**Background**
Small builders and farmers mix concrete where no ready-mix lorry can go. They need a portable electric concrete mixer with a tilting drum, which one person can fill by shovel, empty and wheel away. We plan to make 1,500 a year.

Our works cuts, bends, machines, welds and paints steel. Within an hour's drive we can buy castings, forgings, pressings, spinnings, mouldings, gears, springs, heat treatment and galvanising, and the trade's standard parts come from stock.

**Goals**
- Mix 90 L of concrete evenly within 4 minutes.
- Load by shovel over a lip no higher than 1.2 m.
- Hold the drum at set angles for loading, mixing and pouring. Pour to either side, with the mouth at least 30° below level.
- Tilt the empty drum with at most 200 N at the control, and release its hold with at most 150 N.
- Let the user change the drive part that wears first on site, with hand tools, within an hour.

**Constraints**
- Works cost: at most 280 euros.
- Mass: at most 100 kg empty. It must roll through a 900 mm doorway.
- Supply: 230 V, 50 Hz, single phase, often on a long lead; motor rated at 1 kW at most. It must not restart by itself after a power cut.
- Strength: nothing may yield with 240 kg in the drum, which allows for overfilling, or under a 400 N sideways shove when the machine is moved. Any control that a user can stand on must bear 1,000 N.
- Environment: outdoors, rain, abrasive slurry, washing down after use; electrical parts to IP44.
- Safety: gaps that moving parts sweep past within the user's reach must be at least 25 mm, to ISO 13854.

# The design

**What the batch asks of the machine**

1. **Load cases.** The 240 kg batch weighs 2,350 N. I estimate that it tips the drum with up to 200 N m at the mixing angle, and I size the tilt lock for 280 N m to cover surge. Drum, yoke and drive add about 70 kg, so each tilt pivot carries about 1,500 N.

2. **Drum size.** The drum is 670 mm across inside. Its dished bottom, barrel and cone hold 14 + 97 + 66 = 177 L. Leaning 39° from upright it should hold about 150 L, and at 59° about 103 L, so 90 L stays in at both angles. The mouth is 340 mm wide.

3. **Speed and power.** A 0.67 m drum would hold its mix against the wall at 42.3/√0.67 = 52 rpm. I choose about half of that, 27 rpm, so that the mix falls. Three blades lift it, each held by two stays. A 750 W motor gives 5.1 N m at 1,400 rpm, or 264 N m at the drum before losses. At the mixing angle of 59° the batch pulls across the drum's axis with 2,350 × sin 59° = 2,010 N, so this torque can hold its centre 131 mm to the side.

**Carrying an open drum from one end**

4. **One spindle under the floor.** Rollers round the barrel would leave the bottom free, but they would run in slurry and need a true track. A spindle with two sealed bearings stays under the drum. I estimate 700 N m at its upper bearing with the drum at 59°. On a 45 mm seat that is 700,000/8,950 = 78 MPa, roughly doubled by the fillet. A 35 mm seat would have 166 MPa before any notch effect, too much for turning under load. The bearings are a 6209 above and a 6306 below.

5. **Floor and gear carrier in one.** A gear carrier bolted through the floor would give slurry a way out at each bolt. A 20 mm plate welded into the drum bottom holds the spindle and the ring gear, and no bolt enters the drum.

6. **Yoke.** Two 42 × 4 mm tubes of S355 run from the spindle housing to the arms. Drum and batch weigh about 2,800 N. From the middle of its pivot bearing, each tube sees 1,400 N × 405 mm = 567 N m at the housing, or 137 MPa. On the locked side I estimate another 70 MPa of shear from torsion.

**Getting from 1,400 to 27 rpm**

7. **Belt, then gears.** The reduction is 52 to 1. A belt straight round the 674 mm barrel would need a 13 mm motor pulley. A 50 to 200 mm V-belt stage and a 13 to 168 tooth gear pair give 51.7 to 1, and the belt can slip in a jam. The drive sits on the yoke and tilts with the drum, so belt and mesh keep their setting.

8. **Ring gear.** It is C45, module 2, with hardened teeth. Welding would spoil the hardening, so the ring is shrunk on with 0.3 mm of interference. At 180 °C its 310 mm bore grows by about 0.57 mm and drops over the plate. A shroud round the gear throws spilt slurry clear.

9. **Pinion shaft.** The tooth force is 20.5 N m/13 mm/cos 20° = 1,680 N. The pinion overhangs, which puts 58 N m on the lower end of the keyseat, an estimated 90 to 115 MPa before the notch. The shaft is therefore quenched and tempered 42CrMo4, with only its teeth hardened.

10. **Belt change.** The belt can't pass the meshed pinion, so the countershaft unit unbolts, drops a few millimetres to clear the shroud and slides out. A stop screw brings it back to the same mesh.

**Tilting and holding**

11. **Direct handwheel.** A geared wheel would be lighter to turn, but it adds a gear pair, a shaft and bearings. The cost limit decided for a wheel fixed straight to the yoke's pivot, but the tilting force in the check below rules it out. It is 512 mm across the middle of its rim, for two hands.

12. **Notched disc and pedal.** A friction brake at 85 mm radius would need 280/0.085 = 3,300 N of grip, so about 11 kN of clamping. A 16 mm rod in a notch holds by shape. With the full load at its tip it takes 280/0.074 = 3,780 N, and 3,780 N × 14 mm/402 mm³ = 132 MPa bends it at the top guide; it is S355. A 12 mm rod would see 312 MPa there, and 560 MPa with 1,000 N on the pedal's end. The disc is 170 mm across: on one of 140 mm, notches for this rod would leave teeth 7 mm wide, which the load at the rim would bend with about 600 MPa. Here they are 12.6 mm wide and see about 170 MPa. The lower collar's pin lies at right angles to the pedal, so that its hole misses the side of the rod that bends most. Eight notches lie at 39, 59, 79 and 130° to either side of upright. The spring gives 1.82 N/mm × 36 mm = 66 N at rest and 95 N after the pedal's 16 mm stroke.

13. **Frame.** Pivots at 765 mm put the loading lip at about 1,050 mm. The 25 mm gaps set the width. The drum turns 28 mm inside the yoke's pivot heads, which leaves 3 mm for its runout. The yoke's ends pass the posts at 29 mm, and the spokes pass the upper guides at 29 mm, which leaves 1 mm for end play and 3 mm for welding scatter. With the arms 15 mm and the posts 32 mm further in, the drum would pass at 13 mm and the yoke's ends at 12 mm. Two posts of 40 × 30 × 2 mm tube stand on a foot and on a wheeled beam, joined by a crossbar with corner braces. The user lifts at the handwheel and rolls the machine on its wheels; with the worm gear, the post needs a handle for that.

**Making 1,500 a year**

- **Frame, yoke and spokes:** stock tube, sawn and coped, MIG welded in jigs. Joints are square butts, plain mitres or saddles.
- **Brackets, guides, disc, floor plate and blades:** laser cut; the blades get one bend.
- **Drum bottom and cone:** spun from 2 mm DC01. Press dies, which I put at 60,000 euros, would add 13 euros a machine over three years. Spinning asks for generous corner radii and a flat to clamp.
- **Barrel and shroud:** cut, rolled and seam welded.
- **Spindle, housings and pivots:** turned. Seats in weldments are bored after welding.
- **Gears:** hobbed, with induction hardened teeth; the ring's bore and the shaft's seats are ground afterwards.
- **Pulleys:** the large one is cast iron, the small one turned aluminium.
- **Bought:** motor, no-volt-release switch, belt, bearings, wheels, glands and fasteners.

**Order of assembly**

1. Weld the spindle into the floor plate and machine the gear seat true to it. Weld up the drum, paint it, shrink on the ring gear and press on the upper bearing.
2. Weld frame, yoke and handwheel; bore the pivots and seats; paint.
3. Fit the wheels, then the lock rod with its spring and collars, then the switch box with its glands.
4. Hang the yoke between the posts, insert the handwheel shaft and pivot pin, and press in their cross pins.
5. Bolt on motor and countershaft unit, and lay on the belt.
6. Lower the drum into its housing and draw on the lower bearing with the nut.
7. Set the mesh and its stop screw, and tension the belt.
8. Wire and tie the cables, test the earth and run.

**Check against the brief**

- **90 L batch:** met, with an estimated 103 L at the mixing angle. **Even mix in 4 minutes:** to be tested.
- **Loading lip:** met, 1,050 mm.
- **Set angles, pouring to either side:** met, 40° below level.
- **Empty tilt at 200 N:** missed. I estimate up to 275 N at one point of the rim, or 140 N in each hand, because yoke and motor hang below the pivots. The wheel must turn the yoke through a self-locking worm gear, which also holds a full batch while the rod is drawn and lets one person pour it. That wheel stands crosswise and must be small enough to clear the drum and not to bend the rod in its notch; ratio, cost and hold under the drum's shaking have to be worked out.
- **Release at 150 N:** met at 66 to 95 N only while the user takes the load on the handwheel. With a full batch leaning on the rod it is missed, at an estimated 490 to 700 N.
- **Belt change:** hand tools suffice; the hour is to be tested.
- **Works cost:** not costed. Stock tube and spun drum ends serve it; the worm gear and guard add to it.
- **Mass and doorway:** met as modelled, 87 kg and, with the drum locked at 39°, 786 mm. The worm gear, guard and other changes must stay within the 13 kg left, and are still to be weighed.
- **Supply and restart:** met, 750 W with a no-volt-release switch. Starting a loaded drum on a long lead is to be tested.
- **240 kg without yielding:** to be tested. The sums above leave a margin, but bending at the corner of the drum's bottom is not worked out.
- **400 N shove:** to be tested.
- **1,000 N on the pedal:** to be tested. At the pedal's end, 1,000 N × 95 mm/402 mm³ = 236 MPa bends the rod, whose S355 yields at 355 MPa.
- **IP44:** met by the ratings of motor and switch, both IP54; the plug and washing down are to be tested.
- **25 mm gaps:** missed. Drum, yoke's ends and spokes keep them, at 28 to 29 mm, but the disc runs 3 mm above its guide and 20 mm from the post, and needs a cover. The worm gear sits on the same shaft, so the two have to be laid out together, and the worm gear's wheel must keep 25 mm from all it passes. The disc's cover must also reach down over the lock rod's upper collar, which closes a 16 mm gap onto its guide when the pedal is trodden. The pedal itself slides 2 mm from the post and comes down to 4 mm above the top of the foot tube, so it needs a shield there. Belt and gears run open, and need a fixed guard that comes off with a tool; its shape has to be worked out round the motor's travel and the countershaft unit's way out.

Other points stay open. Until the worm gear is in, a full batch is hard to tip, at an estimated 680 N to the front and 780 N to the back, so it takes two people; one should pour about 60 L at most, to the front. At the emptying angle the mouth's edge is only 300 mm above the ground, too low for a deep barrow. The buyer must say which barrow has to fit; the lip's limit leaves 150 mm by which the pivots could rise. The motor cable bends to about 17 mm radius at the front stop, tighter than the 24 mm I want. Its slack loop must grow until it keeps the maker's radius for moving cable.

To the buyer: the model that follows doesn't have the worm gear, lifting handle, guard, disc cover, pedal shield and longer cable loop yet. It can't be released until they are in.

design.py (build123d, millimetres) builds the pieces and their assembly, and ends with product, the parts list, where each made piece names the folder of its shop programs. Its other words: bodies: what moves as one, the first standing still; joins: how the copies of a body hold; joints: a tree, each at 0 in the pose drawn; after: joints that move first; holds_by: the pair that keeps a setting, or hand, or load; stops: copies that meet at the end of a range; couples: gears, screws, belts and cables; springs: their two ends; cables: drawn only; order: each copy with the way it comes from, and how far; show: about six seconds of the product at work; slack: loose by nature, but captive; in_place: wound, tied or threaded where it sits; carries: the load of its use; yearly: how many are made in a year; spec: the ratings, loads, sizes and flows of such a product. Part 1 of 2:

FILE: design.py
"""Tilting-drum concrete mixer of 180 litres, with belt and ring gear drive and a pedal lock."""
from math import acos, asin, atan2, cos, degrees, hypot, radians, sin, sqrt, tan

from build123d import *


# Stock
TUBE_W, TUBE_H, TUBE_WALL = 30, 40, 2
SQUARE, SQUARE_WALL = 20, 1.5
PIPE_D, PIPE_WALL = 42, 4
SHELL, THIN, PLATE, THICK, HEAVY = 2, 3, 6, 8, 12
EDGE, SLIP = 0.5, 0.4  # a broken edge; the play of a cut hole on what is welded into it
SEAT_FIT, BORE_FIT, HUB_FIT = 0.01, 0.01, 0.03  # over the nominal size: bearing seats on shafts (k6, tight) and in housings (H7, sliding), pulley bores
END_FLOAT = 0.5  # each shaft's lower outer ring stands so far off its shoulder, so that the nut can't load the balls
M8_CLEAR, WASHER_8, SPRING_WASHER_8, NUT_8 = 9, 1.6, 2, 6.8

# Frame
POST_X, AXIS_Z, FOOT_L, BEAM_L, BRACE_LEG = 457, 765, 340, 540, 78  # the yoke's ends pass the posts at 29
WHEEL_D, WHEEL_W, RIM_D, WHEEL_RIVETS = 170, 40, 116, 5
AXLE_D, AXLE_LAP, AXLE_TIP, AXLE_WASHER = 20, 55, 7, 3
PIN_D = 4
BEAM_Z = (WHEEL_D + AXLE_D) / 2
POST_TOP = AXIS_Z - PIPE_D / 2 - PLATE
POST_FACE = POST_X + TUBE_W / 2
CROSSBAR_L = 2 * POST_X - TUBE_W
WHEEL_Y = BEAM_L / 2 + AXLE_WASHER + WHEEL_W / 2
AXLE_PIN_Y = WHEEL_Y + WHEEL_W / 2 + AXLE_WASHER + 0.5 + PIN_D / 2
AXLE_L = AXLE_PIN_Y + AXLE_TIP - BEAM_L / 2 + AXLE_LAP

# Tilt pivots and handwheel
TILT = 39  # the drum's axis leans back so far from upright
HEAD_X, HEAD_L, SLEEVE_L, END_PLAY, ARM_X = 365, 44, 81, 1, 387  # the drum turns 28 inside the arm heads
PIVOT_D, PIVOT_PLAY, CROSS_PIN_D = 30, 0.3, 10  # sleeves and arm heads are bored in line after welding
NIPPLE_M, NIPPLE_L = 6, 5.5  # a DIN 71412 grease nipple in the back of each sleeve
FREE_PLAY, PIN_HEAD = 3, 6  # the left sleeve locates the yoke; the right one has this play at each end, for the weldments' scatter
PIVOT_BORE = PIVOT_D + PIVOT_PLAY
SLEEVE_X = HEAD_X + HEAD_L + END_PLAY
DISC_X = SLEEVE_X + SLEEVE_L + END_PLAY
BOSS_X = DISC_X + THICK
PIN_X = HEAD_X + HEAD_L + SLEEVE_L + 2 * FREE_PLAY
HANDWHEEL_X, HANDWHEEL_R, GRIP_D, GRIP_WALL = 550, 256, 22, 2  # the wheel turns the yoke directly
BOSS_L = HANDWHEEL_X - SQUARE / 2 - BOSS_X
SPOKE_COPE, SPOKE_END = HANDWHEEL_R - 0.25, HANDWHEEL_R - 7.5

# Pedal lock
DISC_R, NOTCH_DEPTH, STROKE = 85, 11, 16
LOCKS = (TILT, 59, 79, 130)  # degrees from upright, to either side: load, mix, pour half a batch, empty
STOP_W, STOP_R, STOP_ANGLE = 25, 99, 180 - TILT  # a tooth ends the tilt at the top guide, so that the cable can't wind up
ROD_D, ROD_PLAY, ROD_Z = 16, 0.6, 84
TIP_D = 13  # tip and notches taper by 8 degrees a side, which eases the pedal and still locks itself
PEDAL_Z, PEDAL_W, PEDAL_WALL, PEDAL_L = 95, 35, 4, 190  # trodden right down, it stays 4 above the foot
PEDAL_GAP = 2  # its leg slides beside the post, which keeps it from swinging round
GUIDE_L, GUIDE_Z = 44, (243, 560, 671)
FINGER_ROOM = 29  # between the spokes and the two upper guides: 25 to ISO 13854, 1 for end play and 3 for welding scatter
COLLAR_D, COLLAR_BORE, COLLAR_L = 24, ROD_D + 0.2, 12
COLLAR_TURNS = (0, 90)  # the lower pin lies at right angles to the pedal, which bends the rod there
SPRING_D, SPRING_WIRE, SPRING_COILS, SPRING_L, SPRING_FREE = 22, 2, 11, 92, 128
ROD_X = DISC_X + THICK / 2
PEDAL_HOLE = ROD_X - POST_FACE - PEDAL_GAP
UPPER_GUIDE_L = HANDWHEEL_X - SQUARE / 2 - FINGER_ROOM - POST_FACE
ROD_L = AXIS_Z - DISC_R + NOTCH_DEPTH - ROD_Z
SPRING_Z = GUIDE_Z[0] + PLATE
COLLAR_Z = (SPRING_Z + SPRING_L, GUIDE_Z[1] + PLATE + STROKE)
GUIDE_DROP = AXIS_Z - GUIDE_Z[2] - PLATE
STOP_SHORT = degrees(atan2(TUBE_H / 2, GUIDE_DROP) + asin(STOP_W / 2 / hypot(TUBE_H / 2, GUIDE_DROP)))
TILT_RANGE = [STOP_ANGLE - 360 + STOP_SHORT, STOP_ANGLE - STOP_SHORT]

# Yoke: its z runs up the drum's axis from the tilt axis, its y to the back
YOKE_Z, YOKE_HALF, ARM_END, TUBE_START = -238, 410, 11.5, 43
ARM_WALL, CAP_HEAD, CAP_L = 3, 3, 12  # caps keep fingers out of the tubes that swing past the posts
DRAIN_D, DRAIN_Z = 5, YOKE_Z + 20  # vents and drains each arm
HUB_D, HUB_BORE, HUB_Z, HUB_L = 95, 63, -278, 91
LOWER_BEARING, LOWER_Z = (30, 72, 19), -277  # 6306: bore, outside, width
UPPER_BEARING, UPPER_Z = (45, 85, 19), -207  # 6209
SHOULDER_Z, STEP_Z = UPPER_Z + UPPER_BEARING[2], LOWER_Z + LOWER_BEARING[2]
HUB_SEATS = ((LOWER_BEARING[1], STEP_Z + END_FLOAT - HUB_Z), (UPPER_BEARING[1], HUB_Z + HUB_L - UPPER_Z))  # across and deep: below, above
SPINDLE_D, SPINDLE_TIP, SPINDLE_M, SPINDLE_PITCH = 70, -125, 24, 2
SPIGOT_D, ABUTMENT, WAIST_D, WAIST_LEAD = 60, (56, 3), 42, 4  # in the floor plate; behind the upper bearing; between the seats
SPINDLE_STEP, SPINDLE_SEAT = STEP_Z - SHOULDER_Z, LOWER_Z + 1 - SHOULDER_Z
UPPER_R, LOWER_R = (UPPER_BEARING[0] + SEAT_FIT) / 2, (LOWER_BEARING[0] + SEAT_FIT) / 2
SPINDLE_RELIEF, SPINDLE_FILLET = (21, 3.5), 1
BEARING_EDGE, BALL = 1.1, 0.15  # a bearing's chamfer; its balls' radius, as a share of outside less bore

# Drum, inside sizes
DRUM_R, FLOOR_R, MOUTH_R, KNUCKLE = 335, 175, 170, 6
FLOOR_Z, BARREL_Z, BARREL_H, MOUTH_Z = -163, -95, 276, 497
BEAD_D = 14  # the cone's edge ends in the weld inside the bead, which stands 10 beyond it
SHROUD_R, SHROUD_H = 227, 30
FLOOR_PLATE_Z, FLOOR_PLATE_T = -179, 20  # one plate is the drum's floor and the gear's carrier
FLOOR_PLATE_D, FLOOR_STEP_D = 346, 324  # its rim lies in the bottom, and its step passes through
BLADES, BLADE_L, BLADE_ROOT, BLADE_SKEW = 3, 260, 200, 25
BLADE_FOOT, BLADE_ARCH, LIP_L, LIP_ANGLE, BLADE_SLOT = 40, 300, 40, 60, (250, 30, 170)
STAY_X, STAY_Z, STAY_W, STAY_ANGLE = 225, 100, 25, 45  # two stays keep each blade from folding over
CONE_H = MOUTH_Z - BARREL_Z - BARREL_H
CONE_SLOPE = atan2(DRUM_R - MOUTH_R, CONE_H)
BEAD_R, BEAD_Z = MOUTH_R + (SHELL + BEAD_D / 2) * cos(CONE_SLOPE), MOUTH_Z + (SHELL + BEAD_D / 2) * sin(CONE_SLOPE)
BOTTOM_SLOPE = atan2(BARREL_Z - FLOOR_Z, DRUM_R - FLOOR_R)
SHROUD_Z = FLOOR_Z + (SHROUD_R - FLOOR_R) * tan(BOTTOM_SLOPE) - SHELL / cos(BOTTOM_SLOPE) - SHROUD_H
BOTTOM_LINE = [((FLOOR_STEP_D + SLIP) / 2, 0), (FLOOR_R, 0), (DRUM_R, BARREL_Z - FLOOR_Z)]
SPIGOT_Z = FLOOR_PLATE_Z - SHOULDER_Z
SPINDLE_TOP = SPIGOT_Z + FLOOR_PLATE_T + PLATE

# Gears and countershaft
MODULE, RING_TEETH, RING_BORE, RING_W, RING_Z, RING_BACKLASH = 2, 168, 310, 15, -184, 0.4
SHRINK_FIT = 0.3  # the hardened ring is heated to 180 C and shrunk on the floor plate against a shoulder, like a starter ring, and not stitch welded
PINION_TEETH, PINION_SHIFT, PINION_BACKLASH, PINION_W, PINION_Z, PINION_ANGLE = 13, 0.3, 0.1, 18, -187, 113
CENTRES = MODULE * ((RING_TEETH + PINION_TEETH) / 2 + PINION_SHIFT)
FLOOR_STEPS = (((RING_BORE + SHRINK_FIT) / 2, RING_Z + RING_W - FLOOR_PLATE_Z), (FLOOR_STEP_D / 2, FLOOR_Z - FLOOR_PLATE_Z))  # radius, height
SMALL_BEARING = (20, 42, 12)  # 6004
HOUSING_D, HOUSING_BORE, HOUSING_Z, HOUSING_L, SPACER_D = 55, 37, -284, 63, 27
HOUSING_SEATS = ((SMALL_BEARING[1], SMALL_BEARING[2] + END_FLOAT), SMALL_BEARING[1:])
SMALL_Z = (HOUSING_Z, HOUSING_Z + HOUSING_L - SMALL_BEARING[2])
SHAFT_D, SHAFT_SEAT, SHAFT_TIP, SHAFT_M, SHAFT_PITCH = SMALL_BEARING[0], HOUSING_Z + 1 - PINION_Z, -124, 16, 2
SHAFT_R, SHAFT_RELIEF, SHAFT_NECK = (SHAFT_D + SEAT_FIT) / 2, (13, 3.5), (19.2, 2)
SHAFT_KEY, SHAFT_KEY_Z = (6, 3.5, 20), -14  # DIN 6885: width, depth in the shaft, length
FLANGE_R, EAR_Y, EAR_R, MESH_TRAVEL, NOTCH_W = 38, 50, 16, 4, 66  # slots in the flange set the mesh
STOP_LUG_W, STOP_LUG_H, STOP_LUG_HOLE, MESH_SCREW_L, MESH_SCREW_OUT = 24, 32, 20, 40, 20  # a stop screw keeps that setting when the housing comes off for a new belt

# Belt drive, with ISO 4183 SPZ grooves: 1400 rpm / 4 at the pinion, and 27 rpm at the drum. It runs open, with no guard
BELT_Z, LARGE_D, SMALL_D, PULLEY_W = -206, 200, 50, 16
GROOVE_W, GROOVE_ABOVE, GROOVE_BELOW, LARGE_GROOVE, SMALL_GROOVE, BELT_H = 8.5, 2, 9, 38, 34, 8
PULLEY_Z = BELT_Z - PULLEY_W / 2
LARGE_HUB_D, LARGE_L, WEB, RECESS = 40, PINION_Z - PULLEY_Z, 7, (23, 85)
SMALL_HUB_D, SMALL_HUB_L, SET_SCREW_Z = 44, 17, 9
BEARING_SPACER = (SPACER_D, SHAFT_D + 0.5, HOUSING_L - 2 * SMALL_BEARING[2])
PULLEY_SPACER = (*BEARING_SPACER[:2], PULLEY_Z - HOUSING_Z - HOUSING_L)

# Motor, to IEC 60072 frame 80, and its mount
MOTOR_X, MOTOR_Y, MOTOR_Z = 200, 125, -235
MOTOR_H, FOOT_A, FOOT_B, FOOT_C, MOTOR_FOOT = 80, 125, 100, 50, 10
MOTOR_SHAFT_D, MOTOR_SHAFT_L, MOTOR_KEY, MOTOR_KEY_Z = 19, 40, (6, 3.5, 28), 20
MOTOR_GLAND = (78, -42, -128)
STRAP_W, STRAP_L, MOTOR_POST_L = 30, 160, 196
SLIDE_BOLT_X, SLIDE_BOLT_Y, BELT_TRAVEL = (-9, 39), 150, 30  # slots in the bracket: 15 in to fit the belt, 15 out to take it up
SLIDE_X, SLIDE_Y = (-22, 120), (99, 168)
SLIDE_Z, LONG_BOLT_L = -234, 60
BRACKET_Z = SLIDE_Z - HEAVY
STRAP_X = MOTOR_X - MOTOR_H - PLATE
BRACKET_EDGE = [(10, 172), (68, 168), (68, 100), (30, PIPE_D / 2), (-165, PIPE_D / 2)]
BRACKET_WINDOW = [(-40, 62), (18, 62), (38, 115), (-25, 115)]

# Switch
SWITCH_Z, SWITCH_W, SWITCH_H, SWITCH_DEPTH = 687, 92, 76, 55
SWITCH_HOLE_Y, SWITCH_SCREW_Z, SWITCH_GLAND_Z, GLAND_CLEAR = 33, 26, -18, 23  # the glands pass the plate and seal on the box
EARTH_GLAND = (SWITCH_W / 2 - 2, 10, 20)  # lets the frame's earth lead out of the back of the box

# Cable guides on the yoke arm, and earth screws on motor, yoke and frame
LOOP_WIRE, LOOP_R, LOOP_LEG, LOOP_Z = 4, 9, 10, (-130, -205)
TIE_W, CABLE_TIE_Z, LEAD_TIE_Z = 7.6, -55, 615  # ties take the pull of the motor's cable on each side of the pivot
CORD_TIE_Z = 585  # a tie holds the mains cord behind the post, out of the yoke's swing
CABLE_D, LEAD_D, CABLE_BEND = 8, 3.5, 24
EARTH_D, EARTH_L, EARTH_TAP, EARTH_DRILL, LUG_T, LUG_L = 14, 16, 10, 13, 1, 16
MOTOR_EARTH, YOKE_EARTH_X, FRAME_EARTH_Z = (83, 25, -43), 330, 693

ON_FLOOR = (Align.CENTER, Align.CENTER, Align.MIN)
HANGING = (Align.CENTER, Align.CENTER, Align.MAX)


# ---- Shapes that several pieces share

def box_tube(w, h, wall, start, end):
    with BuildPart() as p:
        with BuildSketch(Plane.XY.offset(start)):
            RectangleRounded(w, h, 2 * wall)
            RectangleRounded(w - 2 * wall, h - 2 * wall, wall, mode=Mode.SUBTRACT)
        extrude(amount=end - start)
    return p.part


def frame_tube(length):
    return box_tube(TUBE_W, TUBE_H, TUBE_WALL, 0, length)


def ring(outside, bore, length, edge=0):
    with BuildPart() as p:
        with BuildSketch():
            Circle(outside / 2)
            Circle(bore / 2, mode=Mode.SUBTRACT)
        extrude(amount=length)
        if edge:
            chamfer(p.edges().filter_by(GeomType.CIRCLE), edge)
    return p.part


def turned(profile):
    """A solid of revolution from its corners (radius, z)."""
    with BuildPart() as p:
        with BuildSketch(Plane.XZ):
            with BuildLine():
                Polyline(profile, close=True)
            make_face()
        revolve(axis=Axis.Z)
    return p.part


def cross_drilled(body, d, *heights):
    with BuildPart() as p:
        add(body)
        with Locations(*[Plane.YZ.shift_origin((0, 0, z)) for z in heights]):
            Hole(d / 2)
    return p.part


def back_drilled(body, d, z):
    """A hole through a tube's +y wall only."""
    with BuildPart() as p:
        add(body)
        with Locations(Plane.ZX.shift_origin((0, 0, z))):
            Cylinder(d / 2, PIPE_D, align=ON_FLOOR, mode=Mode.SUBTRACT)
    return p.part


def gear(teeth, shift, backlash, width):
    """A spur gear with 20 degree involute teeth, one of them on +x."""
    # the hob leaves round roots, which are drawn sharp
    pitch, alpha = MODULE * teeth / 2, radians(20)
    base, root, tip = pitch * cos(alpha), pitch + MODULE * (shift - 1.25), pitch + MODULE * (shift + 1)

    def flank(r, side):
        a = acos(min(base / r, 1))
        half = 90 / teeth + degrees((MODULE * shift * tan(alpha) - backlash / 2) / pitch + tan(alpha) - alpha - tan(a) + a)
        return Vector(r, 0).rotate(Axis.Z, side * half)

    radii = [root + (tip - root) * k / 6 for k in range(7)]
    with BuildLine() as tooth:
        rise = Spline([flank(r, -1) for r in radii])
        fall = Spline([flank(r, 1) for r in reversed(radii)])
        RadiusArc(rise @ 1, fall @ 0, -tip)
        RadiusArc(fall @ 1, (rise @ 0).rotate(Axis.Z, 360 / teeth), -root)
    with BuildPart() as p:
        with BuildSketch():
            make_face([e.rotate(Axis.Z, 360 * k / teeth) for k in range(teeth) for e in tooth.edges()])
        extrude(amount=width)
    return p.part


def threaded_end(seat_r, seat_z, relief, m, pitch, tip):
    """Corners from a bearing seat's end over the thread's relief to the tip."""
    neck_r, neck_z = relief[0] / 2, seat_z - relief[1]
    return [(seat_r, seat_z + 0.5), (seat_r - 0.5, seat_z), (neck_r, seat_z), (neck_r, neck_z),
            (m / 2, neck_z), (m / 2, tip + 0.7 * pitch), (m / 2 - 0.7 * pitch, tip), (0, tip)]


def bearing_tube(outside, bore, length, lower, upper):
    """A housing with a bearing seat at each end, so wide and so deep."""
    r, b, low, high = outside / 2, bore / 2, (lower[0] + BORE_FIT) / 2, (upper[0] + BORE_FIT) / 2
    return turned([(low + 1, 0), (r - 1, 0), (r, 1), (r, length - 1), (r - 1, length), (high + 1, length), (high, length - 1),
                   (high, length - upper[1]), (b, length - upper[1]), (b, lower[1]), (low, lower[1]), (low, 1)])


def groove(datum_d, angle, z, depth=GROOVE_BELOW):
    """The four corners of a V-groove about the height z."""
    top, floor = (GROOVE_W / 2 + h * tan(radians(angle / 2)) for h in (GROOVE_ABOVE, -depth))
    outer, inner = datum_d / 2 + GROOVE_ABOVE, datum_d / 2 - depth
    return [(outer, z - top), (inner, z - floor), (inner, z + floor), (outer, z + top)]


def keyway_top(shaft_d, key):
    return shaft_d / 2 + key[0] - key[1] + 0.3


def keyed(body, shaft_d, key):
    with BuildPart() as p:
        add(body)
        Box(keyway_top(shaft_d, key), key[0], 100, align=(Align.MIN, Align.CENTER, Align.CENTER), mode=Mode.SUBTRACT)
    return p.part


def make_key(key):
    """A round-ended key along z, and the seat that it fills."""
    with BuildPart() as p:
        with BuildSketch(Plane.YZ):
            SlotOverall(key[2], key[0], rotation=90)
        extrude(amount=key[0])
    return p.part


# ---- Frame

def make_foot():
    return frame_tube(FOOT_L)


def make_axle_beam():
    return frame_tube(BEAM_L)


def make_crossbar():
    return frame_tube(CROSSBAR_L)


def make_long_post():
    return frame_tube(POST_TOP - TUBE_H)


def make_short_post():
    return frame_tube(POST_TOP - BEAM_Z - TUBE_H)


def make_brace():
    half = BRACE_LEG / sqrt(2)
    with BuildPart() as p:
        add(box_tube(SQUARE, SQUARE, SQUARE_WALL, -half - SQUARE, half + SQUARE))
        for end in (-1, 1):
            split(bisect_by=Plane((0, 0, end * half), z_dir=(1, 0, end)), keep=Keep.BOTTOM)
    return p.part


def make_post_cap():
    with BuildPart() as p:
        with BuildSketch():
            RectangleRounded(TUBE_W - TUBE_WALL, TUBE_H - TUBE_WALL, 3)
        extrude(amount=PLATE)
    return p.part


def make_sleeve():
    return back_drilled(ring(PIPE_D, PIVOT_BORE, SLEEVE_L, EDGE), NIPPLE_M, SLEEVE_L / 2)  # tapped M6


def make_stub_axle():
    with BuildPart() as p:
        Cylinder(AXLE_D / 2, AXLE_L, align=ON_FLOOR)
        chamfer(p.edges().sort_by(Axis.Z)[-1], 1.5)
    return cross_drilled(p.part, PIN_D, AXLE_L - AXLE_TIP)


def make_switch_plate():
    with BuildPart() as p:
        with BuildSketch():
            RectangleRounded(SWITCH_W + 8, SWITCH_H, 6)
            for z, d in ((SWITCH_SCREW_Z, 4.5), (SWITCH_GLAND_Z, GLAND_CLEAR)):
                with Locations((-SWITCH_HOLE_Y, z), (SWITCH_HOLE_Y, z)):
                    Circle(d / 2, mode=Mode.SUBTRACT)
        extrude(amount=THIN)
    return p.part


# ---- Pedal lock

def make_guide(length=GUIDE_L):
    with BuildPart() as p:
        with BuildSketch() as s:
            with Locations((ROD_X - POST_FACE - length / 2, 0)):
                Rectangle(length, TUBE_H)
            fillet(s.vertices().group_by(Axis.X)[0], 3)
            Circle((ROD_D + ROD_PLAY) / 2, mode=Mode.SUBTRACT)
        extrude(amount=PLATE)
    return p.part


def make_upper_guide():
    return make_guide(UPPER_GUIDE_L)


def make_lock_rod():
    r, tip = ROD_D / 2, TIP_D / 2
    body = turned([(0, 0), (r - 1, 0), (r, 1), (r, ROD_L - NOTCH_DEPTH), (tip, ROD_L - 1), (tip - 1, ROD_L), (0, ROD_L)])
    lower, upper = [z + COLLAR_L / 2 - ROD_Z for z in COLLAR_Z]
    with BuildPart() as p:
        add(cross_drilled(body, PIN_D, upper))
        with Locations(Plane.XZ.shift_origin((0, 0, lower))):
            Hole(PIN_D / 2)
    return p.part

def make_pedal():
    with BuildPart() as p:
        with BuildSketch():
            Rectangle(PEDAL_W, PEDAL_WALL, align=Align.MIN)
            Rectangle(PEDAL_WALL, PEDAL_W, align=Align.MIN)
        extrude(amount=PEDAL_L / 2, both=True)
        with Locations(Plane.XZ.shift_origin((PEDAL_HOLE, 0, 0))):
            Hole(COLLAR_BORE / 2)
    return p.part


def make_collar():
    return cross_drilled(ring(COLLAR_D, COLLAR_BORE, COLLAR_L), PIN_D, COLLAR_L / 2)


def make_lock_spring():
    return ring(SPRING_D, SPRING_D - 2 * SPRING_WIRE, SPRING_L)


def make_index_disc():
    floor = DISC_R - NOTCH_DEPTH
    flank = [(floor, (TIP_D + ROD_PLAY) / 2 - 0.15), (DISC_R, (ROD_D + ROD_PLAY) / 2)]
    with BuildSketch() as notch:
        with BuildLine():
            Polyline(flank + [(x, -y) for x, y in reversed(flank)], close=True)
        make_face()
        fillet(notch.vertices().group_by(Axis.X)[0], 1)
    with BuildPart() as p:
        with BuildSketch():
            Circle(DISC_R)
            with PolarLocations(STOP_R / 2, 1, STOP_ANGLE):
                RectangleRounded(STOP_R, STOP_W, 2)
            Circle((PIVOT_D + SLIP) / 2, mode=Mode.SUBTRACT)
            with Locations(*[Rot(Z=side * angle - TILT) for side in (-1, 1) for angle in LOCKS]):
                add(notch.sketch, mode=Mode.SUBTRACT)
        extrude(amount=THICK)
    return p.part


# ---- Handwheel and pivots

def pivot(reach, head):
    """A journal that ends in the arm head, under a shoulder at the distance reach from the middle of the yoke."""
    r, tip = PIVOT_D / 2, reach - HEAD_X
    body = turned([*head, (PIPE_D / 2, 0), (r, 0), (r, tip - 1.5), (r - 1.5, tip), (0, tip)])
    return cross_drilled(body, CROSS_PIN_D, reach - ARM_X)

def make_handwheel_shaft():
    spigot, end = SQUARE / 2, -BOSS_L - SQUARE
    return pivot(BOSS_X, [(0, end), (spigot, end), (spigot, -BOSS_L), (PIPE_D / 2, -BOSS_L)])


def make_pivot_pin():
    return pivot(PIN_X, [(0, -PIN_HEAD), (PIPE_D / 2 - 1, -PIN_HEAD), (PIPE_D / 2, 1 - PIN_HEAD)])


def make_handwheel_rim():
    with BuildPart() as p:
        Torus(HANDWHEEL_R, GRIP_D / 2)
        Torus(HANDWHEEL_R, GRIP_D / 2 - GRIP_WALL, mode=Mode.SUBTRACT)
    return p.part


def make_spoke():
    with BuildPart() as p:
        add(box_tube(SQUARE, SQUARE, SQUARE_WALL, SQUARE / 2, SPOKE_END))
        with BuildSketch(Plane.XZ):
            with Locations((0, SPOKE_COPE)):
                Circle(GRIP_D / 2)
        extrude(amount=SQUARE, both=True, mode=Mode.SUBTRACT)
    return p.part


# ---- Yoke

def make_arm_head():
    return cross_drilled(ring(PIPE_D, PIVOT_BORE, HEAD_L, EDGE), CROSS_PIN_D, ARM_X - HEAD_X)


def make_yoke_arm():
    with BuildPart() as p:
        add(box_tube(TUBE_W, TUBE_H, ARM_WALL, YOKE_Z + ARM_END, -ARM_END))
        with BuildSketch(Plane.YZ):
            with Locations((0, 0), (0, YOKE_Z)):
                Circle(PIPE_D / 2)
        extrude(amount=TUBE_W, both=True, mode=Mode.SUBTRACT)
    return back_drilled(p.part, DRAIN_D, DRAIN_Z)


def make_yoke_tube():
    with BuildPart() as p:
        with BuildSketch(Plane.YZ.offset(TUBE_START)):
            Circle(PIPE_D / 2)
            Circle(PIPE_D / 2 - PIPE_WALL, mode=Mode.SUBTRACT)
        extrude(amount=YOKE_HALF - TUBE_START)
        Cylinder(HUB_D / 2, HUB_L, mode=Mode.SUBTRACT)
    return p.part


def make_cable_loop():
    with BuildPart() as p:
        with BuildLine() as path:
            Line((LOOP_R, 0), (LOOP_R, LOOP_LEG))
            CenterArc((0, LOOP_LEG), LOOP_R, 0, 180)
            Line((-LOOP_R, LOOP_LEG), (-LOOP_R, 0))
        with BuildSketch(Plane.XZ.shift_origin((LOOP_R, 0, 0))):
            Circle(LOOP_WIRE / 2)
        sweep(path=path.wire())
    return p.part


def make_earth_boss():
    with BuildPart() as p:
        Cylinder(EARTH_D / 2, EARTH_L, align=HANGING)
        Hole(2.5, EARTH_TAP)  # tapped M5
        Hole(2.1, EARTH_DRILL)
    return p.part


PINION = Rot(Z=PINION_ANGLE) * Pos(CENTRES, 0)
EARS = [(PINION * Pos(0, y)).position for y in (-EAR_Y, EAR_Y)]


def make_hub():
    return bearing_tube(HUB_D, HUB_BORE, HUB_L, *HUB_SEATS)


def make_drive_bracket():
    corners = [tuple((PINION * Pos(EAR_R, side * (EAR_Y + EAR_R))).position)[:2] for side in (1, -1)]
    with BuildPart() as p:
        with BuildSketch() as s:
            with BuildLine():
                Polyline(corners + BRACKET_EDGE, close=True)
            make_face()
            fillet(s.vertices().filter_by_position(Axis.Y, PIPE_D, 2 * CENTRES), 12)
            Circle(HUB_D / 2, mode=Mode.SUBTRACT)
            with BuildLine():
                FilletPolyline(BRACKET_WINDOW, radius=8, close=True)
            make_face(mode=Mode.SUBTRACT)
            with Locations(PINION * Pos(EAR_R, 0)):
                SlotCenterToCenter(2 * EAR_R, NOTCH_W, mode=Mode.SUBTRACT)
            with Locations(*[(x, SLIDE_BOLT_Y) for x in SLIDE_BOLT_X]):
                SlotCenterToCenter(BELT_TRAVEL, M8_CLEAR, mode=Mode.SUBTRACT)
        extrude(amount=HEAVY)
        with Locations(*EARS):
            Hole(4)  # tapped M8
    return p.part


def make_stop_lug():
    with BuildPart() as p:
        with BuildSketch() as s:
            with Locations((STOP_LUG_H / 2 - STOP_LUG_HOLE, 0)):
                Rectangle(STOP_LUG_H, STOP_LUG_W)
            fillet(s.vertices().group_by(Axis.X)[-1], 6)
        extrude(amount=THICK)
        Hole(4)  # tapped M8
    return p.part


# ---- Drum

def make_drum_bottom():
    with BuildPart() as p:
        with BuildSketch(Plane.XZ):
            with BuildLine():
                FilletPolyline(BOTTOM_LINE, radius=KNUCKLE)
                offset(amount=SHELL, side=Side.RIGHT)
            make_face()
        revolve(axis=Axis.Z)
    return p.part


def make_barrel():
    return ring(2 * (DRUM_R + SHELL), 2 * DRUM_R, BARREL_H)


def make_mouth_cone():
    inside = [(MOUTH_R, 0), (DRUM_R, CONE_H)]
    return turned(inside + [(r + SHELL * cos(CONE_SLOPE), z - SHELL * sin(CONE_SLOPE)) for r, z in reversed(inside)])


def make_mouth_rim():
    with BuildPart() as p:
        Torus(BEAD_R, BEAD_D / 2)
    return p.part


def make_shroud():
    return ring(2 * (SHROUD_R + SHELL), 2 * SHROUD_R, SHROUD_H)


def make_floor_plate():
    with BuildPart() as p:
        add(ring(FLOOR_PLATE_D, SPIGOT_D + SLIP, FLOOR_PLATE_T))
        for radius, height in FLOOR_STEPS:
            add(ring(FLOOR_PLATE_D, 2 * radius, height), mode=Mode.SUBTRACT)
    return p.part


def make_ring_gear():
    with BuildPart() as p:
        add(gear(RING_TEETH, 0, RING_BACKLASH, RING_W))
        Hole(RING_BORE / 2)
    return p.part


def blade_outline(root):
    """The blade, flat, from x = root outward: two feet that fit the barrel, an arch between them and a slot."""
    skew, half = radians(BLADE_SKEW), BLADE_L / 2
    wall = [(sqrt(DRUM_R ** 2 - (y * sin(skew) + THIN / 2 * cos(skew)) ** 2), y) for y in (half, half - BLADE_FOOT)]
    side = [(root, half), *wall, (BLADE_ARCH, half - BLADE_FOOT - 15)]
    with BuildSketch() as s:
        with BuildLine():
            Polyline(side + [(x, -y) for x, y in reversed(side)], close=True)
        make_face()
        fillet(s.vertices().filter_by_position(Axis.X, BLADE_ARCH - 1, BLADE_ARCH + 1), 10)
        with Locations((BLADE_SLOT[0], 0)):
            SlotOverall(BLADE_SLOT[2], BLADE_SLOT[1], rotation=90, mode=Mode.SUBTRACT)
    return s.sketch


def make_blade():
    lip = (BLADE_ROOT - LIP_L * cos(radians(LIP_ANGLE)), LIP_L * sin(radians(LIP_ANGLE)))
    with BuildPart() as p:
        with BuildSketch(Plane.XZ):
            with BuildLine():
                FilletPolyline(lip, (BLADE_ROOT, 0), (DRUM_R, 0), radius=2 * THIN)
                offset(amount=THIN, side=Side.LEFT)
            make_face()
        extrude(amount=BLADE_L, both=True)
        extrude(blade_outline(0), amount=2 * LIP_L, both=True, mode=Mode.INTERSECT)
    return p.part


def make_blade_stay():
    """A strut from the blade's face to the barrel, drawn about the drum's axis."""
    skew = radians(BLADE_SKEW)
    face_y = (STAY_Z + THIN) * tan(skew) + THIN / 2 / cos(skew)
    with BuildPart() as p:
        with BuildSketch():
            with Locations((STAY_X, face_y)):
                Rectangle(DRUM_R, STAY_W, rotation=STAY_ANGLE)
            Circle(DRUM_R, mode=Mode.INTERSECT)
            split(bisect_by=Plane.ZX.offset(face_y))
        extrude(amount=THIN)
    return p.part


def make_spindle():
    r, spigot, abutment, waist, seat_end = SPINDLE_D / 2, SPIGOT_D / 2, ABUTMENT[0] / 2, WAIST_D / 2, -UPPER_BEARING[2]
    with BuildPart() as p:
        add(turned([(0, SPINDLE_TOP), (spigot, SPINDLE_TOP), (spigot, SPIGOT_Z), (r, SPIGOT_Z), (r, ABUTMENT[1]), (abutment, ABUTMENT[1]), (abutment, 0),
                    (UPPER_R, 0), (UPPER_R, seat_end), (waist, seat_end - WAIST_LEAD), (waist, SPINDLE_STEP), (LOWER_R, SPINDLE_STEP),
                    *threaded_end(LOWER_R, SPINDLE_SEAT, SPINDLE_RELIEF, SPINDLE_M, SPINDLE_PITCH, SPINDLE_TIP)]))
        fillet([p.edges().filter_by_position(Axis.Z, z - 0.1, z + 0.1).sort_by(SortBy.RADIUS)[0] for z in (0, SPINDLE_STEP)], SPINDLE_FILLET)
    return p.part


# ---- Drive

def make_pinion_shaft():
    neck_r, neck_z = SHAFT_NECK[0] / 2, -SHAFT_NECK[1]
    with BuildPart() as p:
        add(gear(PINION_TEETH, PINION_SHIFT, PINION_BACKLASH, PINION_W))
        add(turned([(0, 0), (neck_r, 0), (neck_r, neck_z), (SHAFT_R, neck_z),
                    *threaded_end(SHAFT_R, SHAFT_SEAT, SHAFT_RELIEF, SHAFT_M, SHAFT_PITCH, SHAFT_TIP)]))
        with Locations((SHAFT_D / 2 - SHAFT_KEY[1], 0, SHAFT_KEY_Z)):
            add(make_key(SHAFT_KEY), mode=Mode.SUBTRACT)
    return p.part


def make_pinion_housing():
    return bearing_tube(HOUSING_D, HOUSING_BORE, HOUSING_L, *HOUSING_SEATS)


def make_housing_flange():
    lean = acos((FLANGE_R - EAR_R) / EAR_Y)
    side = [(FLANGE_R * sin(lean), FLANGE_R * cos(lean)), (EAR_R * sin(lean), EAR_Y + EAR_R * cos(lean))]
    side = [(x, -y) for x, y in reversed(side)] + side
    with BuildPart() as p:
        with BuildSketch():
            with BuildLine():
                Polyline(side + [(-x, y) for x, y in reversed(side)], close=True)
            make_face()
            Circle(FLANGE_R)
            with Locations((0, -EAR_Y), (0, EAR_Y)):
                Circle(EAR_R)
                SlotCenterToCenter(MESH_TRAVEL, M8_CLEAR, mode=Mode.SUBTRACT)
            Circle((HOUSING_D + SLIP) / 2, mode=Mode.SUBTRACT)
        extrude(amount=THICK)
    return p.part


def make_bearing_spacer():
    return ring(*BEARING_SPACER)


def make_pulley_spacer():
    return ring(*PULLEY_SPACER)


def pulley_recess():
    """The cast hollow between the large pulley's hub and rim, with 5 degrees of draft."""
    with BuildPart() as p:
        with BuildSketch(Plane.XZ) as s:
            with Locations((sum(RECESS) / 2, (WEB + LARGE_L + 10) / 2)):
                Trapezoid(RECESS[1] - RECESS[0] + 4, LARGE_L + 10 - WEB, 85, rotation=180)
            fillet(s.vertices().group_by(Axis.Y)[0], 4)
        revolve(axis=Axis.Z)
    return p.part


def make_large_pulley():
    r, hub, bore = LARGE_D / 2 + GROOVE_ABOVE, LARGE_HUB_D / 2, (SHAFT_D + HUB_FIT) / 2
    with BuildPart() as p:
        add(turned([(bore, 0), (r, 0), *groove(LARGE_D, LARGE_GROOVE, PULLEY_W / 2), (r, PULLEY_W), (hub, PULLEY_W),
                    (hub, LARGE_L - 1), (hub - 1, LARGE_L), (bore, LARGE_L)]))
        add(pulley_recess(), mode=Mode.SUBTRACT)
    return keyed(p.part, SHAFT_D, SHAFT_KEY)


def make_small_pulley():
    r, hub, bore, top = SMALL_D / 2 + GROOVE_ABOVE, SMALL_HUB_D / 2, (MOTOR_SHAFT_D + HUB_FIT) / 2, SMALL_HUB_L + PULLEY_W
    with BuildPart() as p:
        add(turned([(bore, 0), (hub - 1, 0), (hub, 1), (hub, SMALL_HUB_L), (r, SMALL_HUB_L),
                    *groove(SMALL_D, SMALL_GROOVE, top - PULLEY_W / 2), (r, top), (bore, top)]))
        with Locations(Plane.YZ.shift_origin((0, 0, SET_SCREW_Z))):
            Cylinder(3, r, align=ON_FLOOR, mode=Mode.SUBTRACT)  # tapped M6
    return keyed(p.part, MOTOR_SHAFT_D, MOTOR_KEY)


def make_motor_slide():
    with BuildPart() as p:
        with BuildSketch():
            with Locations((SLIDE_X[0], SLIDE_Y[0])):
                RectangleRounded(SLIDE_X[1] - SLIDE_X[0], SLIDE_Y[1] - SLIDE_Y[0], 6, align=Align.MIN)
        extrude(amount=THICK)
        with Locations(*[(x, SLIDE_BOLT_Y) for x in SLIDE_BOLT_X]):
            Hole(4)  # tapped M8
    return p.part


def make_motor_post():
    return frame_tube(MOTOR_POST_L)


def make_motor_strap():
    with BuildPart() as p:
        with BuildSketch():
            RectangleRounded(STRAP_L, STRAP_W, 3)
            with GridLocations(FOOT_A, 0, 2, 1):
                Circle(M8_CLEAR / 2, mode=Mode.SUBTRACT)
        extrude(amount=PLATE)
    return p.part


# ---- Bought parts

def make_motor():
    fins_z, cowl_z, end_z, across = -42, -205, -255, 148
    with BuildPart() as p:
        add(turned([(0, 0), (28, 0), (32, -12), (58, -14), (66, -24), (66, fins_z), (60, fins_z), (60, cowl_z), (0, cowl_z)]))
        with BuildSketch(Plane.XY.offset(fins_z)):  # cooling fins and the four tie-bolt ribs
            with GridLocations(13, 0, 7, 1):
                Rectangle(3.5, across)
            with GridLocations(0, 13, 1, 7):
                Rectangle(across, 3.5)
            with PolarLocations(62, 4, 45):
                Circle(8)
        extrude(amount=cowl_z - fins_z)
        with PolarLocations(67, 4, 45), Locations((0, 0, fins_z)):  # the end shield's lugs and bolt heads
            Cylinder(7, 16, align=ON_FLOOR)
            add(hexagon(8, 20))
        with BuildSketch(Plane.XY.offset(cowl_z)) as cowl:  # fan cowl, with a screw in each bevel
            Rectangle(across + 2, across + 2)
            chamfer(cowl.vertices(), 30)
            fillet(cowl.vertices(), 15)
        extrude(amount=-38)
        with PolarLocations(85, 4, 45), Locations(Pos(0, 0, cowl_z - 10) * Rot(Y=90)):
            Cylinder(4, 5)
        with Locations((0, 0, end_z)):
            Cone(62, 73, 12, align=ON_FLOOR)
        with BuildSketch(Plane.XY.offset(end_z)):  # grille
            with Locations(*[g for g in GridLocations(11, 11, 10, 10).local_locations if 12 < g.position.length < 53]):
                Rectangle(7.5, 7.5)
        extrude(amount=10, mode=Mode.SUBTRACT)
        with BuildSketch(Plane.YZ.offset(55)):  # terminal box
            with Locations((0, -104)):
                RectangleRounded(-2 * MOTOR_GLAND[1], 122, 6)
        extrude(amount=38)
        with BuildSketch(Plane.YZ.offset(93)):  # its lid, over the capacitor
            with Locations((0, -102)):
                RectangleRounded(76, 96, 6)
        extrude(amount=17)
        with Locations(Pos(MOTOR_GLAND) * Rot(X=90)):
            Cylinder(8, 12, align=HANGING, mode=Mode.SUBTRACT)
        with Locations(MOTOR_EARTH):
            Hole(2.5, 12)
        for side in (-1, 1):  # feet
            with Locations((-MOTOR_H, side * 60, -FOOT_C - FOOT_B / 2)):
                Box(MOTOR_FOOT, 34, 126, align=(Align.MIN, Align.CENTER, Align.CENTER))
                with Locations((0, -side * 14, 0)):
                    Box(42, 8, 126, align=(Align.MIN, Align.CENTER, Align.CENTER))
        with BuildSketch(Plane.YZ.offset(-MOTOR_H)):
            with Locations((0, -FOOT_C - FOOT_B / 2)), GridLocations(FOOT_A, FOOT_B, 2, 2):
                Circle(5)
        extrude(amount=MOTOR_FOOT, mode=Mode.SUBTRACT)
        Cylinder(10.05, 40, align=HANGING, mode=Mode.SUBTRACT)
    return p.part


def make_motor_shaft():
    with BuildPart() as p:
        Cylinder(10, 39.9, align=HANGING)
        Cylinder(MOTOR_SHAFT_D / 2, MOTOR_SHAFT_L, align=ON_FLOOR)
        with Locations((MOTOR_SHAFT_D / 2 - MOTOR_KEY[1], 0, MOTOR_KEY_Z)):
            add(make_key(MOTOR_KEY), mode=Mode.SUBTRACT)
    return p.part


def ball_row(bore, outside, width, play=0):
    """A bearing's balls, drawn as one ring."""
    with BuildPart() as p:
        with Locations((0, 0, width / 2)):
            Torus((bore + outside) / 4, BALL * (outside - bore) + play)
    return p.part


def make_inner_ring(bore, outside, width, edge=BEARING_EDGE):
    with BuildPart() as p:
        add(ring(bore + 2 * BALL * (outside - bore), bore, width, edge))
        add(ball_row(bore, outside, width))
    return p.part


def make_outer_ring(bore, outside, width, edge=BEARING_EDGE):
    """With its two seals, which lie just below the faces."""
    wall = BALL * (outside - bore)
    r, lip = outside / 2, bore / 2 + wall + 0.25
    side = [(lip, 0.5), (r - wall, 0.5), (r - wall, 0), (r - edge, 0), (r, edge)]
    with BuildPart() as p:
        add(turned(side + [(x, width - z) for x, z in reversed(side)]))
        add(ball_row(bore, outside, width, 0.05), mode=Mode.SUBTRACT)
    return p.part

def make_belt():
    large, small = PINION.position, Vector(MOTOR_X, MOTOR_Y)
    span = small - large
    lean = degrees(acos((LARGE_D - SMALL_D) / 2 / span.length))
    up, down, ahead = (span.normalized().rotate(Axis.Z, a) for a in (lean, -lean, 0))
    with BuildPart() as p:
        with BuildLine() as path:
            wrap = ThreePointArc(large + up * LARGE_D / 2, large - ahead * LARGE_D / 2, large + down * LARGE_D / 2)
            turn = ThreePointArc(small + down * SMALL_D / 2, small + ahead * SMALL_D / 2, small + up * SMALL_D / 2)
            Line(wrap @ 1, turn @ 0)
            Line(turn @ 1, wrap @ 0)
        with BuildSketch(Plane(wrap @ 0, x_dir=up, z_dir=wrap % 0)):
            with BuildLine():
                Polyline(groove(0, LARGE_GROOVE, 0, BELT_H - GROOVE_ABOVE), close=True)
            make_face()
        sweep(path=path.wire())
    return p.part


def make_switch():
    with BuildPart() as p:
        with BuildSketch():
            RectangleRounded(SWITCH_W - 4, SWITCH_H, 6)
        extrude(amount=SWITCH_DEPTH)
        fillet(p.edges().group_by(Axis.Z)[-1], 3)
        with BuildSketch(Plane.XY.offset(SWITCH_DEPTH)):  # the soft hood over the start and stop buttons
            RectangleRounded(62, 42, 10)
        extrude(amount=28)
        fillet(p.edges().group_by(Axis.Z)[-1], 8)
        for z, d in ((SWITCH_SCREW_Z, 4), (SWITCH_GLAND_Z, 16)):
            with Locations((-SWITCH_HOLE_Y, z), (SWITCH_HOLE_Y, z)):
                Cylinder(d / 2, 12, align=ON_FLOOR, mode=Mode.SUBTRACT)
        with Locations(Pos(EARTH_GLAND) * Rot(Y=90)):
            Cylinder(6, 12, align=HANGING, mode=Mode.SUBTRACT)
    return p.part


def make_plug():
    with BuildPart() as p:  # CEE 7/7: pins 4.8 x 19, 19 apart
        add(turned([(0, 0), (18, 0), (18, 18), (13, 24), (9, 42), (6, 44), (5.5, 58), (4, 58), (4, 30), (0, 30)]))
        with GridLocations(19, 0, 2, 1):
            Cylinder(2.4, 19, align=HANGING)
    return p.part

def make_gland(m=16, bore=CABLE_D, flats=19, cap=21.2, height=25):
    r, b = m / 2, bore / 2
    with BuildPart() as p:
        add(turned([(b, -8), (r, -8), (r, 0), (r - 0.4, 0), (r - 0.4, 5.5), (cap / 2, 5.5), (cap / 2, height - 6), (r - 0.4, height), (b, height)]))
        add(hexagon(flats, 3.5, bore))
    return p.part


def make_grease_nipple():
    r = NIPPLE_M / 2
    with BuildPart() as p:
        add(turned([(0, -NIPPLE_L), (r, -NIPPLE_L), (r, 0), (2.2, 0), (2.2, 6), (3.25, 7.5), (2, 10.5), (0, 10.5)]))
        add(hexagon(7, 3))
    return p.part


def make_earth_lug():
    with BuildPart() as p:
        add(ring(10, 5.3, LUG_T))
        with Locations((4, 0, 0)):
            Box(LUG_L - 4, 4.5, LUG_T, align=(Align.MIN, Align.CENTER, Align.MIN))
        with Locations(Plane.YZ.shift_origin((0, 0, 2.5)).offset(LUG_L)):
            Cylinder(2.4, 8, align=HANGING)
    return p.part


def make_tie(w, h):
    """A band round a tube and the cable that lies on its +y face."""
    side = [(w / 2, -h / 2), (w / 2, h / 2), (3, h / 2 + CABLE_D)]
    with BuildSketch() as inside:
        with BuildLine():
            FilletPolyline(side + [(-x, y) for x, y in reversed(side)], radius=2 * TUBE_WALL, close=True)
        make_face()
    with BuildPart() as p:
        with BuildSketch():
            offset(inside.sketch, amount=1)
            add(inside.sketch, mode=Mode.SUBTRACT)
        extrude(amount=TIE_W / 2, both=True)
    return p.part


def make_tube_cap():
    r, bore = PIPE_D / 2, PIPE_D / 2 - PIPE_WALL  # its oversize ribs are drawn as a plain shank
    return turned([(0, CAP_HEAD), (r - 1, CAP_HEAD), (r, CAP_HEAD - 1), (r, 0), (bore, 0), (bore, -CAP_L), (bore - 3, -CAP_L), (bore - 3, 0), (0, 0)])


def make_tyre():
    with BuildPart() as p:
        Cylinder(WHEEL_D / 2, WHEEL_W - 2)
        fillet(p.edges().filter_by(GeomType.CIRCLE), 13)
        Hole(RIM_D / 2)
        with Locations(*[(0, 0, side * (WHEEL_W / 2 - 1)) for side in (-1, 1)]):  # the ring moulded into each side wall
            Torus(RIM_D / 2 + 9, 1, mode=Mode.SUBTRACT)
    return p.part


def make_wheel_disc():
    r, w, bore = RIM_D / 2, WHEEL_W / 2, AXLE_D / 2 + 0.2
    side = [(bore, w), (16, w), (22, 3), (42, 3), (r - 6, w - 1), (r, w - 1)]
    with BuildPart() as p:
        add(turned(side + [(x, -z) for x, z in reversed(side)]))
        with PolarLocations(33, WHEEL_RIVETS, 90):
            Cylinder(4, 10)
    return p.part


def hexagon(flats, height, bore=0):
    with BuildPart() as p:
        with BuildSketch():
            RegularPolygon(flats / 2, 6, major_radius=False)
            if bore:
                Circle(bore / 2, mode=Mode.SUBTRACT)
        extrude(amount=height)
    return p.part


def make_lock_nut(m, flats, height, overall):
    with BuildPart() as p:
        add(hexagon(flats, height, m))
        with Locations((0, 0, height)):
            add(ring(0.92 * flats, m, overall - height))
    return p.part


def make_bolt(length, m=8, flats=13, head=5.3):
    with BuildPart() as p:
        add(hexagon(flats, head))
        Cylinder(m / 2, length, align=HANGING)
    return p.part


def make_switch_screw():
    with BuildPart() as p:
        add(turned([(0, -12), (2, -12), (2, 0), (4, 0), (4, 1.4), (2.4, 3.1), (0, 3.1)]))
        with Locations((0, 0, 3.1)), PolarLocations(0, 2, angular_range=180):
            Box(4, 1, 3, mode=Mode.SUBTRACT)
    return p.part


def make_set_screw():
    with BuildPart() as p:
        Cylinder(3, 10, align=HANGING)
        with BuildSketch():
            RegularPolygon(1.5, 6, major_radius=False)
        extrude(amount=-3.5, mode=Mode.SUBTRACT)
    return p.part


def make_spring_pin(d, length):
    with BuildPart() as p:
        with BuildSketch(Plane.YZ):
            Circle(d / 2)
            Circle(0.3 * d, mode=Mode.SUBTRACT)
        extrude(amount=length / 2, both=True)
    return p.part


# ---- Places

YOKE = Pos(0, 0, AXIS_Z) * Rot(X=-TILT)
DRUM = YOKE * Rot(Z=PINION_ANGLE + 180 / RING_TEETH)
BLADE_PLACES = [YOKE * Pos(0, 0, BARREL_Z + BARREL_H / 2) * Rot(Z=360 * k / BLADES) for k in range(BLADES)]
COUNTER = YOKE * PINION * Rot(Z=180)
MOTOR = YOKE * Pos(MOTOR_X, MOTOR_Y, MOTOR_Z)
HANDWHEEL = YOKE * Pos(-HANDWHEEL_X, 0, 0)
SPOKES = [HANDWHEEL * Rot(X=a) for a in range(0, 360, 90)]
SWITCH = Plane.YZ.shift_origin((0, 0, SWITCH_Z)).offset(POST_FACE + THIN).location
RIGHT, LEFT, BACK, FRONT, DOWN = Rot(Y=90), Rot(Y=-90), Rot(X=-90), Rot(X=90), Rot(X=180)
SIDES = [YOKE * Rot(Z=180), YOKE]
SLEEVES = [Pos(-SLEEVE_X, 0, AXIS_Z) * LEFT, Pos(PIN_X - FREE_PLAY - SLEEVE_L, 0, AXIS_Z) * RIGHT]
NIPPLES = [place * Pos(0, PIPE_D / 2, SLEEVE_L / 2) * BACK for place in SLEEVES]
MESH_STOP = COUNTER * Pos(HOUSING_D / 2, 0, BRACKET_Z - STOP_LUG_HOLE) * RIGHT
AXLES = [Pos(POST_X, 0, WHEEL_D / 2) * out for out in (FRONT, BACK)]
FEET = [MOTOR * Pos(-MOTOR_H, y, -FOOT_C - z) * RIGHT for z in (0, FOOT_B) for y in (-FOOT_A / 2, FOOT_A / 2)]
SLIDE_BOLTS = [YOKE * Pos(x, SLIDE_BOLT_Y, BRACKET_Z) * DOWN for x in SLIDE_BOLT_X]
EAR_BOLTS = [YOKE * Pos(ear) * Pos(0, 0, BRACKET_Z - THICK) * DOWN for ear in EARS]
GLANDS = [MOTOR * Pos(MOTOR_GLAND) * FRONT, *[SWITCH * Pos(y, SWITCH_GLAND_Z) * DOWN for y in (-SWITCH_HOLE_Y, SWITCH_HOLE_Y)]]
SMALL_GLAND = SWITCH * Pos(EARTH_GLAND) * RIGHT
EARTHS = [MOTOR * Pos(MOTOR_EARTH) * Rot(Z=-90), YOKE * Pos(YOKE_EARTH_X, PIPE_D / 2 + EARTH_L, YOKE_Z) * BACK,
          Pos(POST_X, TUBE_H / 2 + EARTH_L, FRAME_EARTH_Z) * BACK * Rot(Z=-90)]
PLUG = Pos(POST_X + 22, -62, 520) * Rot(X=-65)
HANK_Z, HANK_Y, BIGHT_X, BIGHT_Z = 485, 150, 417, 565
ARM_RUN = [YOKE * Pos(ARM_X, (TUBE_H + CABLE_D) / 2, z) for z in (CABLE_TIE_Z, *LOOP_Z)]


def up(z):
    return Pos(0, 0, z)


if __name__ == "__main__":
    washer_8, nut_8, lock_nut_8 = ring(16, 8.4, WASHER_8), hexagon(13, NUT_8, 8), make_lock_nut(8, 13, NUT_8, 9.2)
    assembly = Compound(children=[
        Pos(-POST_X, -FOOT_L / 2, TUBE_H / 2) * BACK * make_foot(),  # Foot-1
        Pos(POST_X, -BEAM_L / 2, BEAM_Z + TUBE_H / 2) * BACK * make_axle_beam(),  # Axle beam-1
        Pos(-CROSSBAR_L / 2, 0, BEAM_Z + TUBE_H / 2) * RIGHT * Rot(Z=90) * make_crossbar(),  # Crossbar-1
        Pos(-POST_X, 0, TUBE_H) * make_long_post(),  # Long post-1
        Pos(POST_X, 0, BEAM_Z + TUBE_H) * make_short_post(),  # Short post-1
        *[Rot(Z=a) * Pos((CROSSBAR_L - BRACE_LEG) / 2, 0, BEAM_Z + TUBE_H + BRACE_LEG / 2) * Rot(Y=45) * make_brace() for a in (180, 0)],  # Brace
        *[Pos(x, 0, POST_TOP) * make_post_cap() for x in (-POST_X, POST_X)],  # Post cap
        *[place * make_sleeve() for place in SLEEVES],  # Sleeve
        *[place * make_grease_nipple() for place in NIPPLES],  # Grease nipple
        *[axle * up(BEAM_L / 2 - AXLE_LAP) * Rot(Z=90) * make_stub_axle() for axle in AXLES],  # Stub axle
        *[axle * up(WHEEL_Y) * make_wheel_disc() for axle in AXLES],  # Wheel
        *[axle * up(WHEEL_Y) * make_tyre() for axle in AXLES],  # Tyre
        *[axle * up(y) * ring(37, 21, AXLE_WASHER) for axle in AXLES for y in (BEAM_L / 2, WHEEL_Y + WHEEL_W / 2 + 0.5)],  # Axle washer
        *[axle * up(AXLE_PIN_Y) * Rot(Z=90) * make_spring_pin(PIN_D, 30) for axle in AXLES],  # Axle pin
        Pos(-ROD_X, 0, GUIDE_Z[0]) * make_guide(),  # Guide-1
        *[Pos(-ROD_X, 0, z) * make_upper_guide() for z in GUIDE_Z[1:]],  # Upper guide
        Pos(-ROD_X, 0, ROD_Z) * Rot(Z=90) * make_lock_rod(),  # Lock rod-1
        Pos(PEDAL_HOLE - ROD_X, 0, PEDAL_Z) * FRONT * Rot(Z=180) * make_pedal(),  # Pedal-1
        Pos(-ROD_X, 0, SPRING_Z) * make_lock_spring(),  # Lock spring-1
        *[Pos(-ROD_X, 0, z) * Rot(Z=a) * make_collar() for z, a in zip(COLLAR_Z, COLLAR_TURNS)],  # Collar
        *[Pos(-ROD_X, 0, z + COLLAR_L / 2) * Rot(Z=a) * make_spring_pin(PIN_D, COLLAR_D) for z, a in zip(COLLAR_Z, COLLAR_TURNS)],  # Collar pin
        YOKE * RIGHT * up(-BOSS_X) * Rot(Z=90) * make_handwheel_shaft(),  # Handwheel shaft-1
        Pos(-BOSS_X, 0, AXIS_Z) * RIGHT * make_index_disc(),  # Index disc-1
        HANDWHEEL * RIGHT * make_handwheel_rim(),  # Handwheel rim-1
        *[place * make_spoke() for place in SPOKES],  # Spoke
        YOKE * LEFT * up(-PIN_X) * Rot(Z=90) * make_pivot_pin(),  # Pivot pin-1
        *[side * Pos(ARM_X, 0, 0) * Rot(Z=90) * make_spring_pin(CROSS_PIN_D, 40) for side in SIDES],  # Cross pin
        *[side * RIGHT * up(HEAD_X) * Rot(Z=90) * make_arm_head() for side in SIDES],  # Arm head
        *[YOKE * Pos(x, 0, 0) * make_yoke_arm() for x in (-ARM_X, ARM_X)],  # Yoke arm
        *[side * up(YOKE_Z) * make_yoke_tube() for side in SIDES],  # Yoke tube
        *[side * Pos(YOKE_HALF, 0, YOKE_Z) * RIGHT * make_tube_cap() for side in SIDES],  # Tube cap
        *[YOKE * Pos(ARM_X, TUBE_H / 2, z) * make_cable_loop() for z in LOOP_Z],  # Cable loop
        YOKE * up(HUB_Z) * make_hub(),  # Hub-1
        YOKE * up(BRACKET_Z) * make_drive_bracket(),  # Drive bracket-1
        MESH_STOP * up(MESH_SCREW_OUT) * make_stop_lug(),  # Stop lug-1
        MESH_STOP * up(MESH_SCREW_L) * make_bolt(MESH_SCREW_L),  # Mesh screw-1
        MESH_STOP * up(MESH_SCREW_OUT + THICK) * nut_8,  # Mesh nut-1
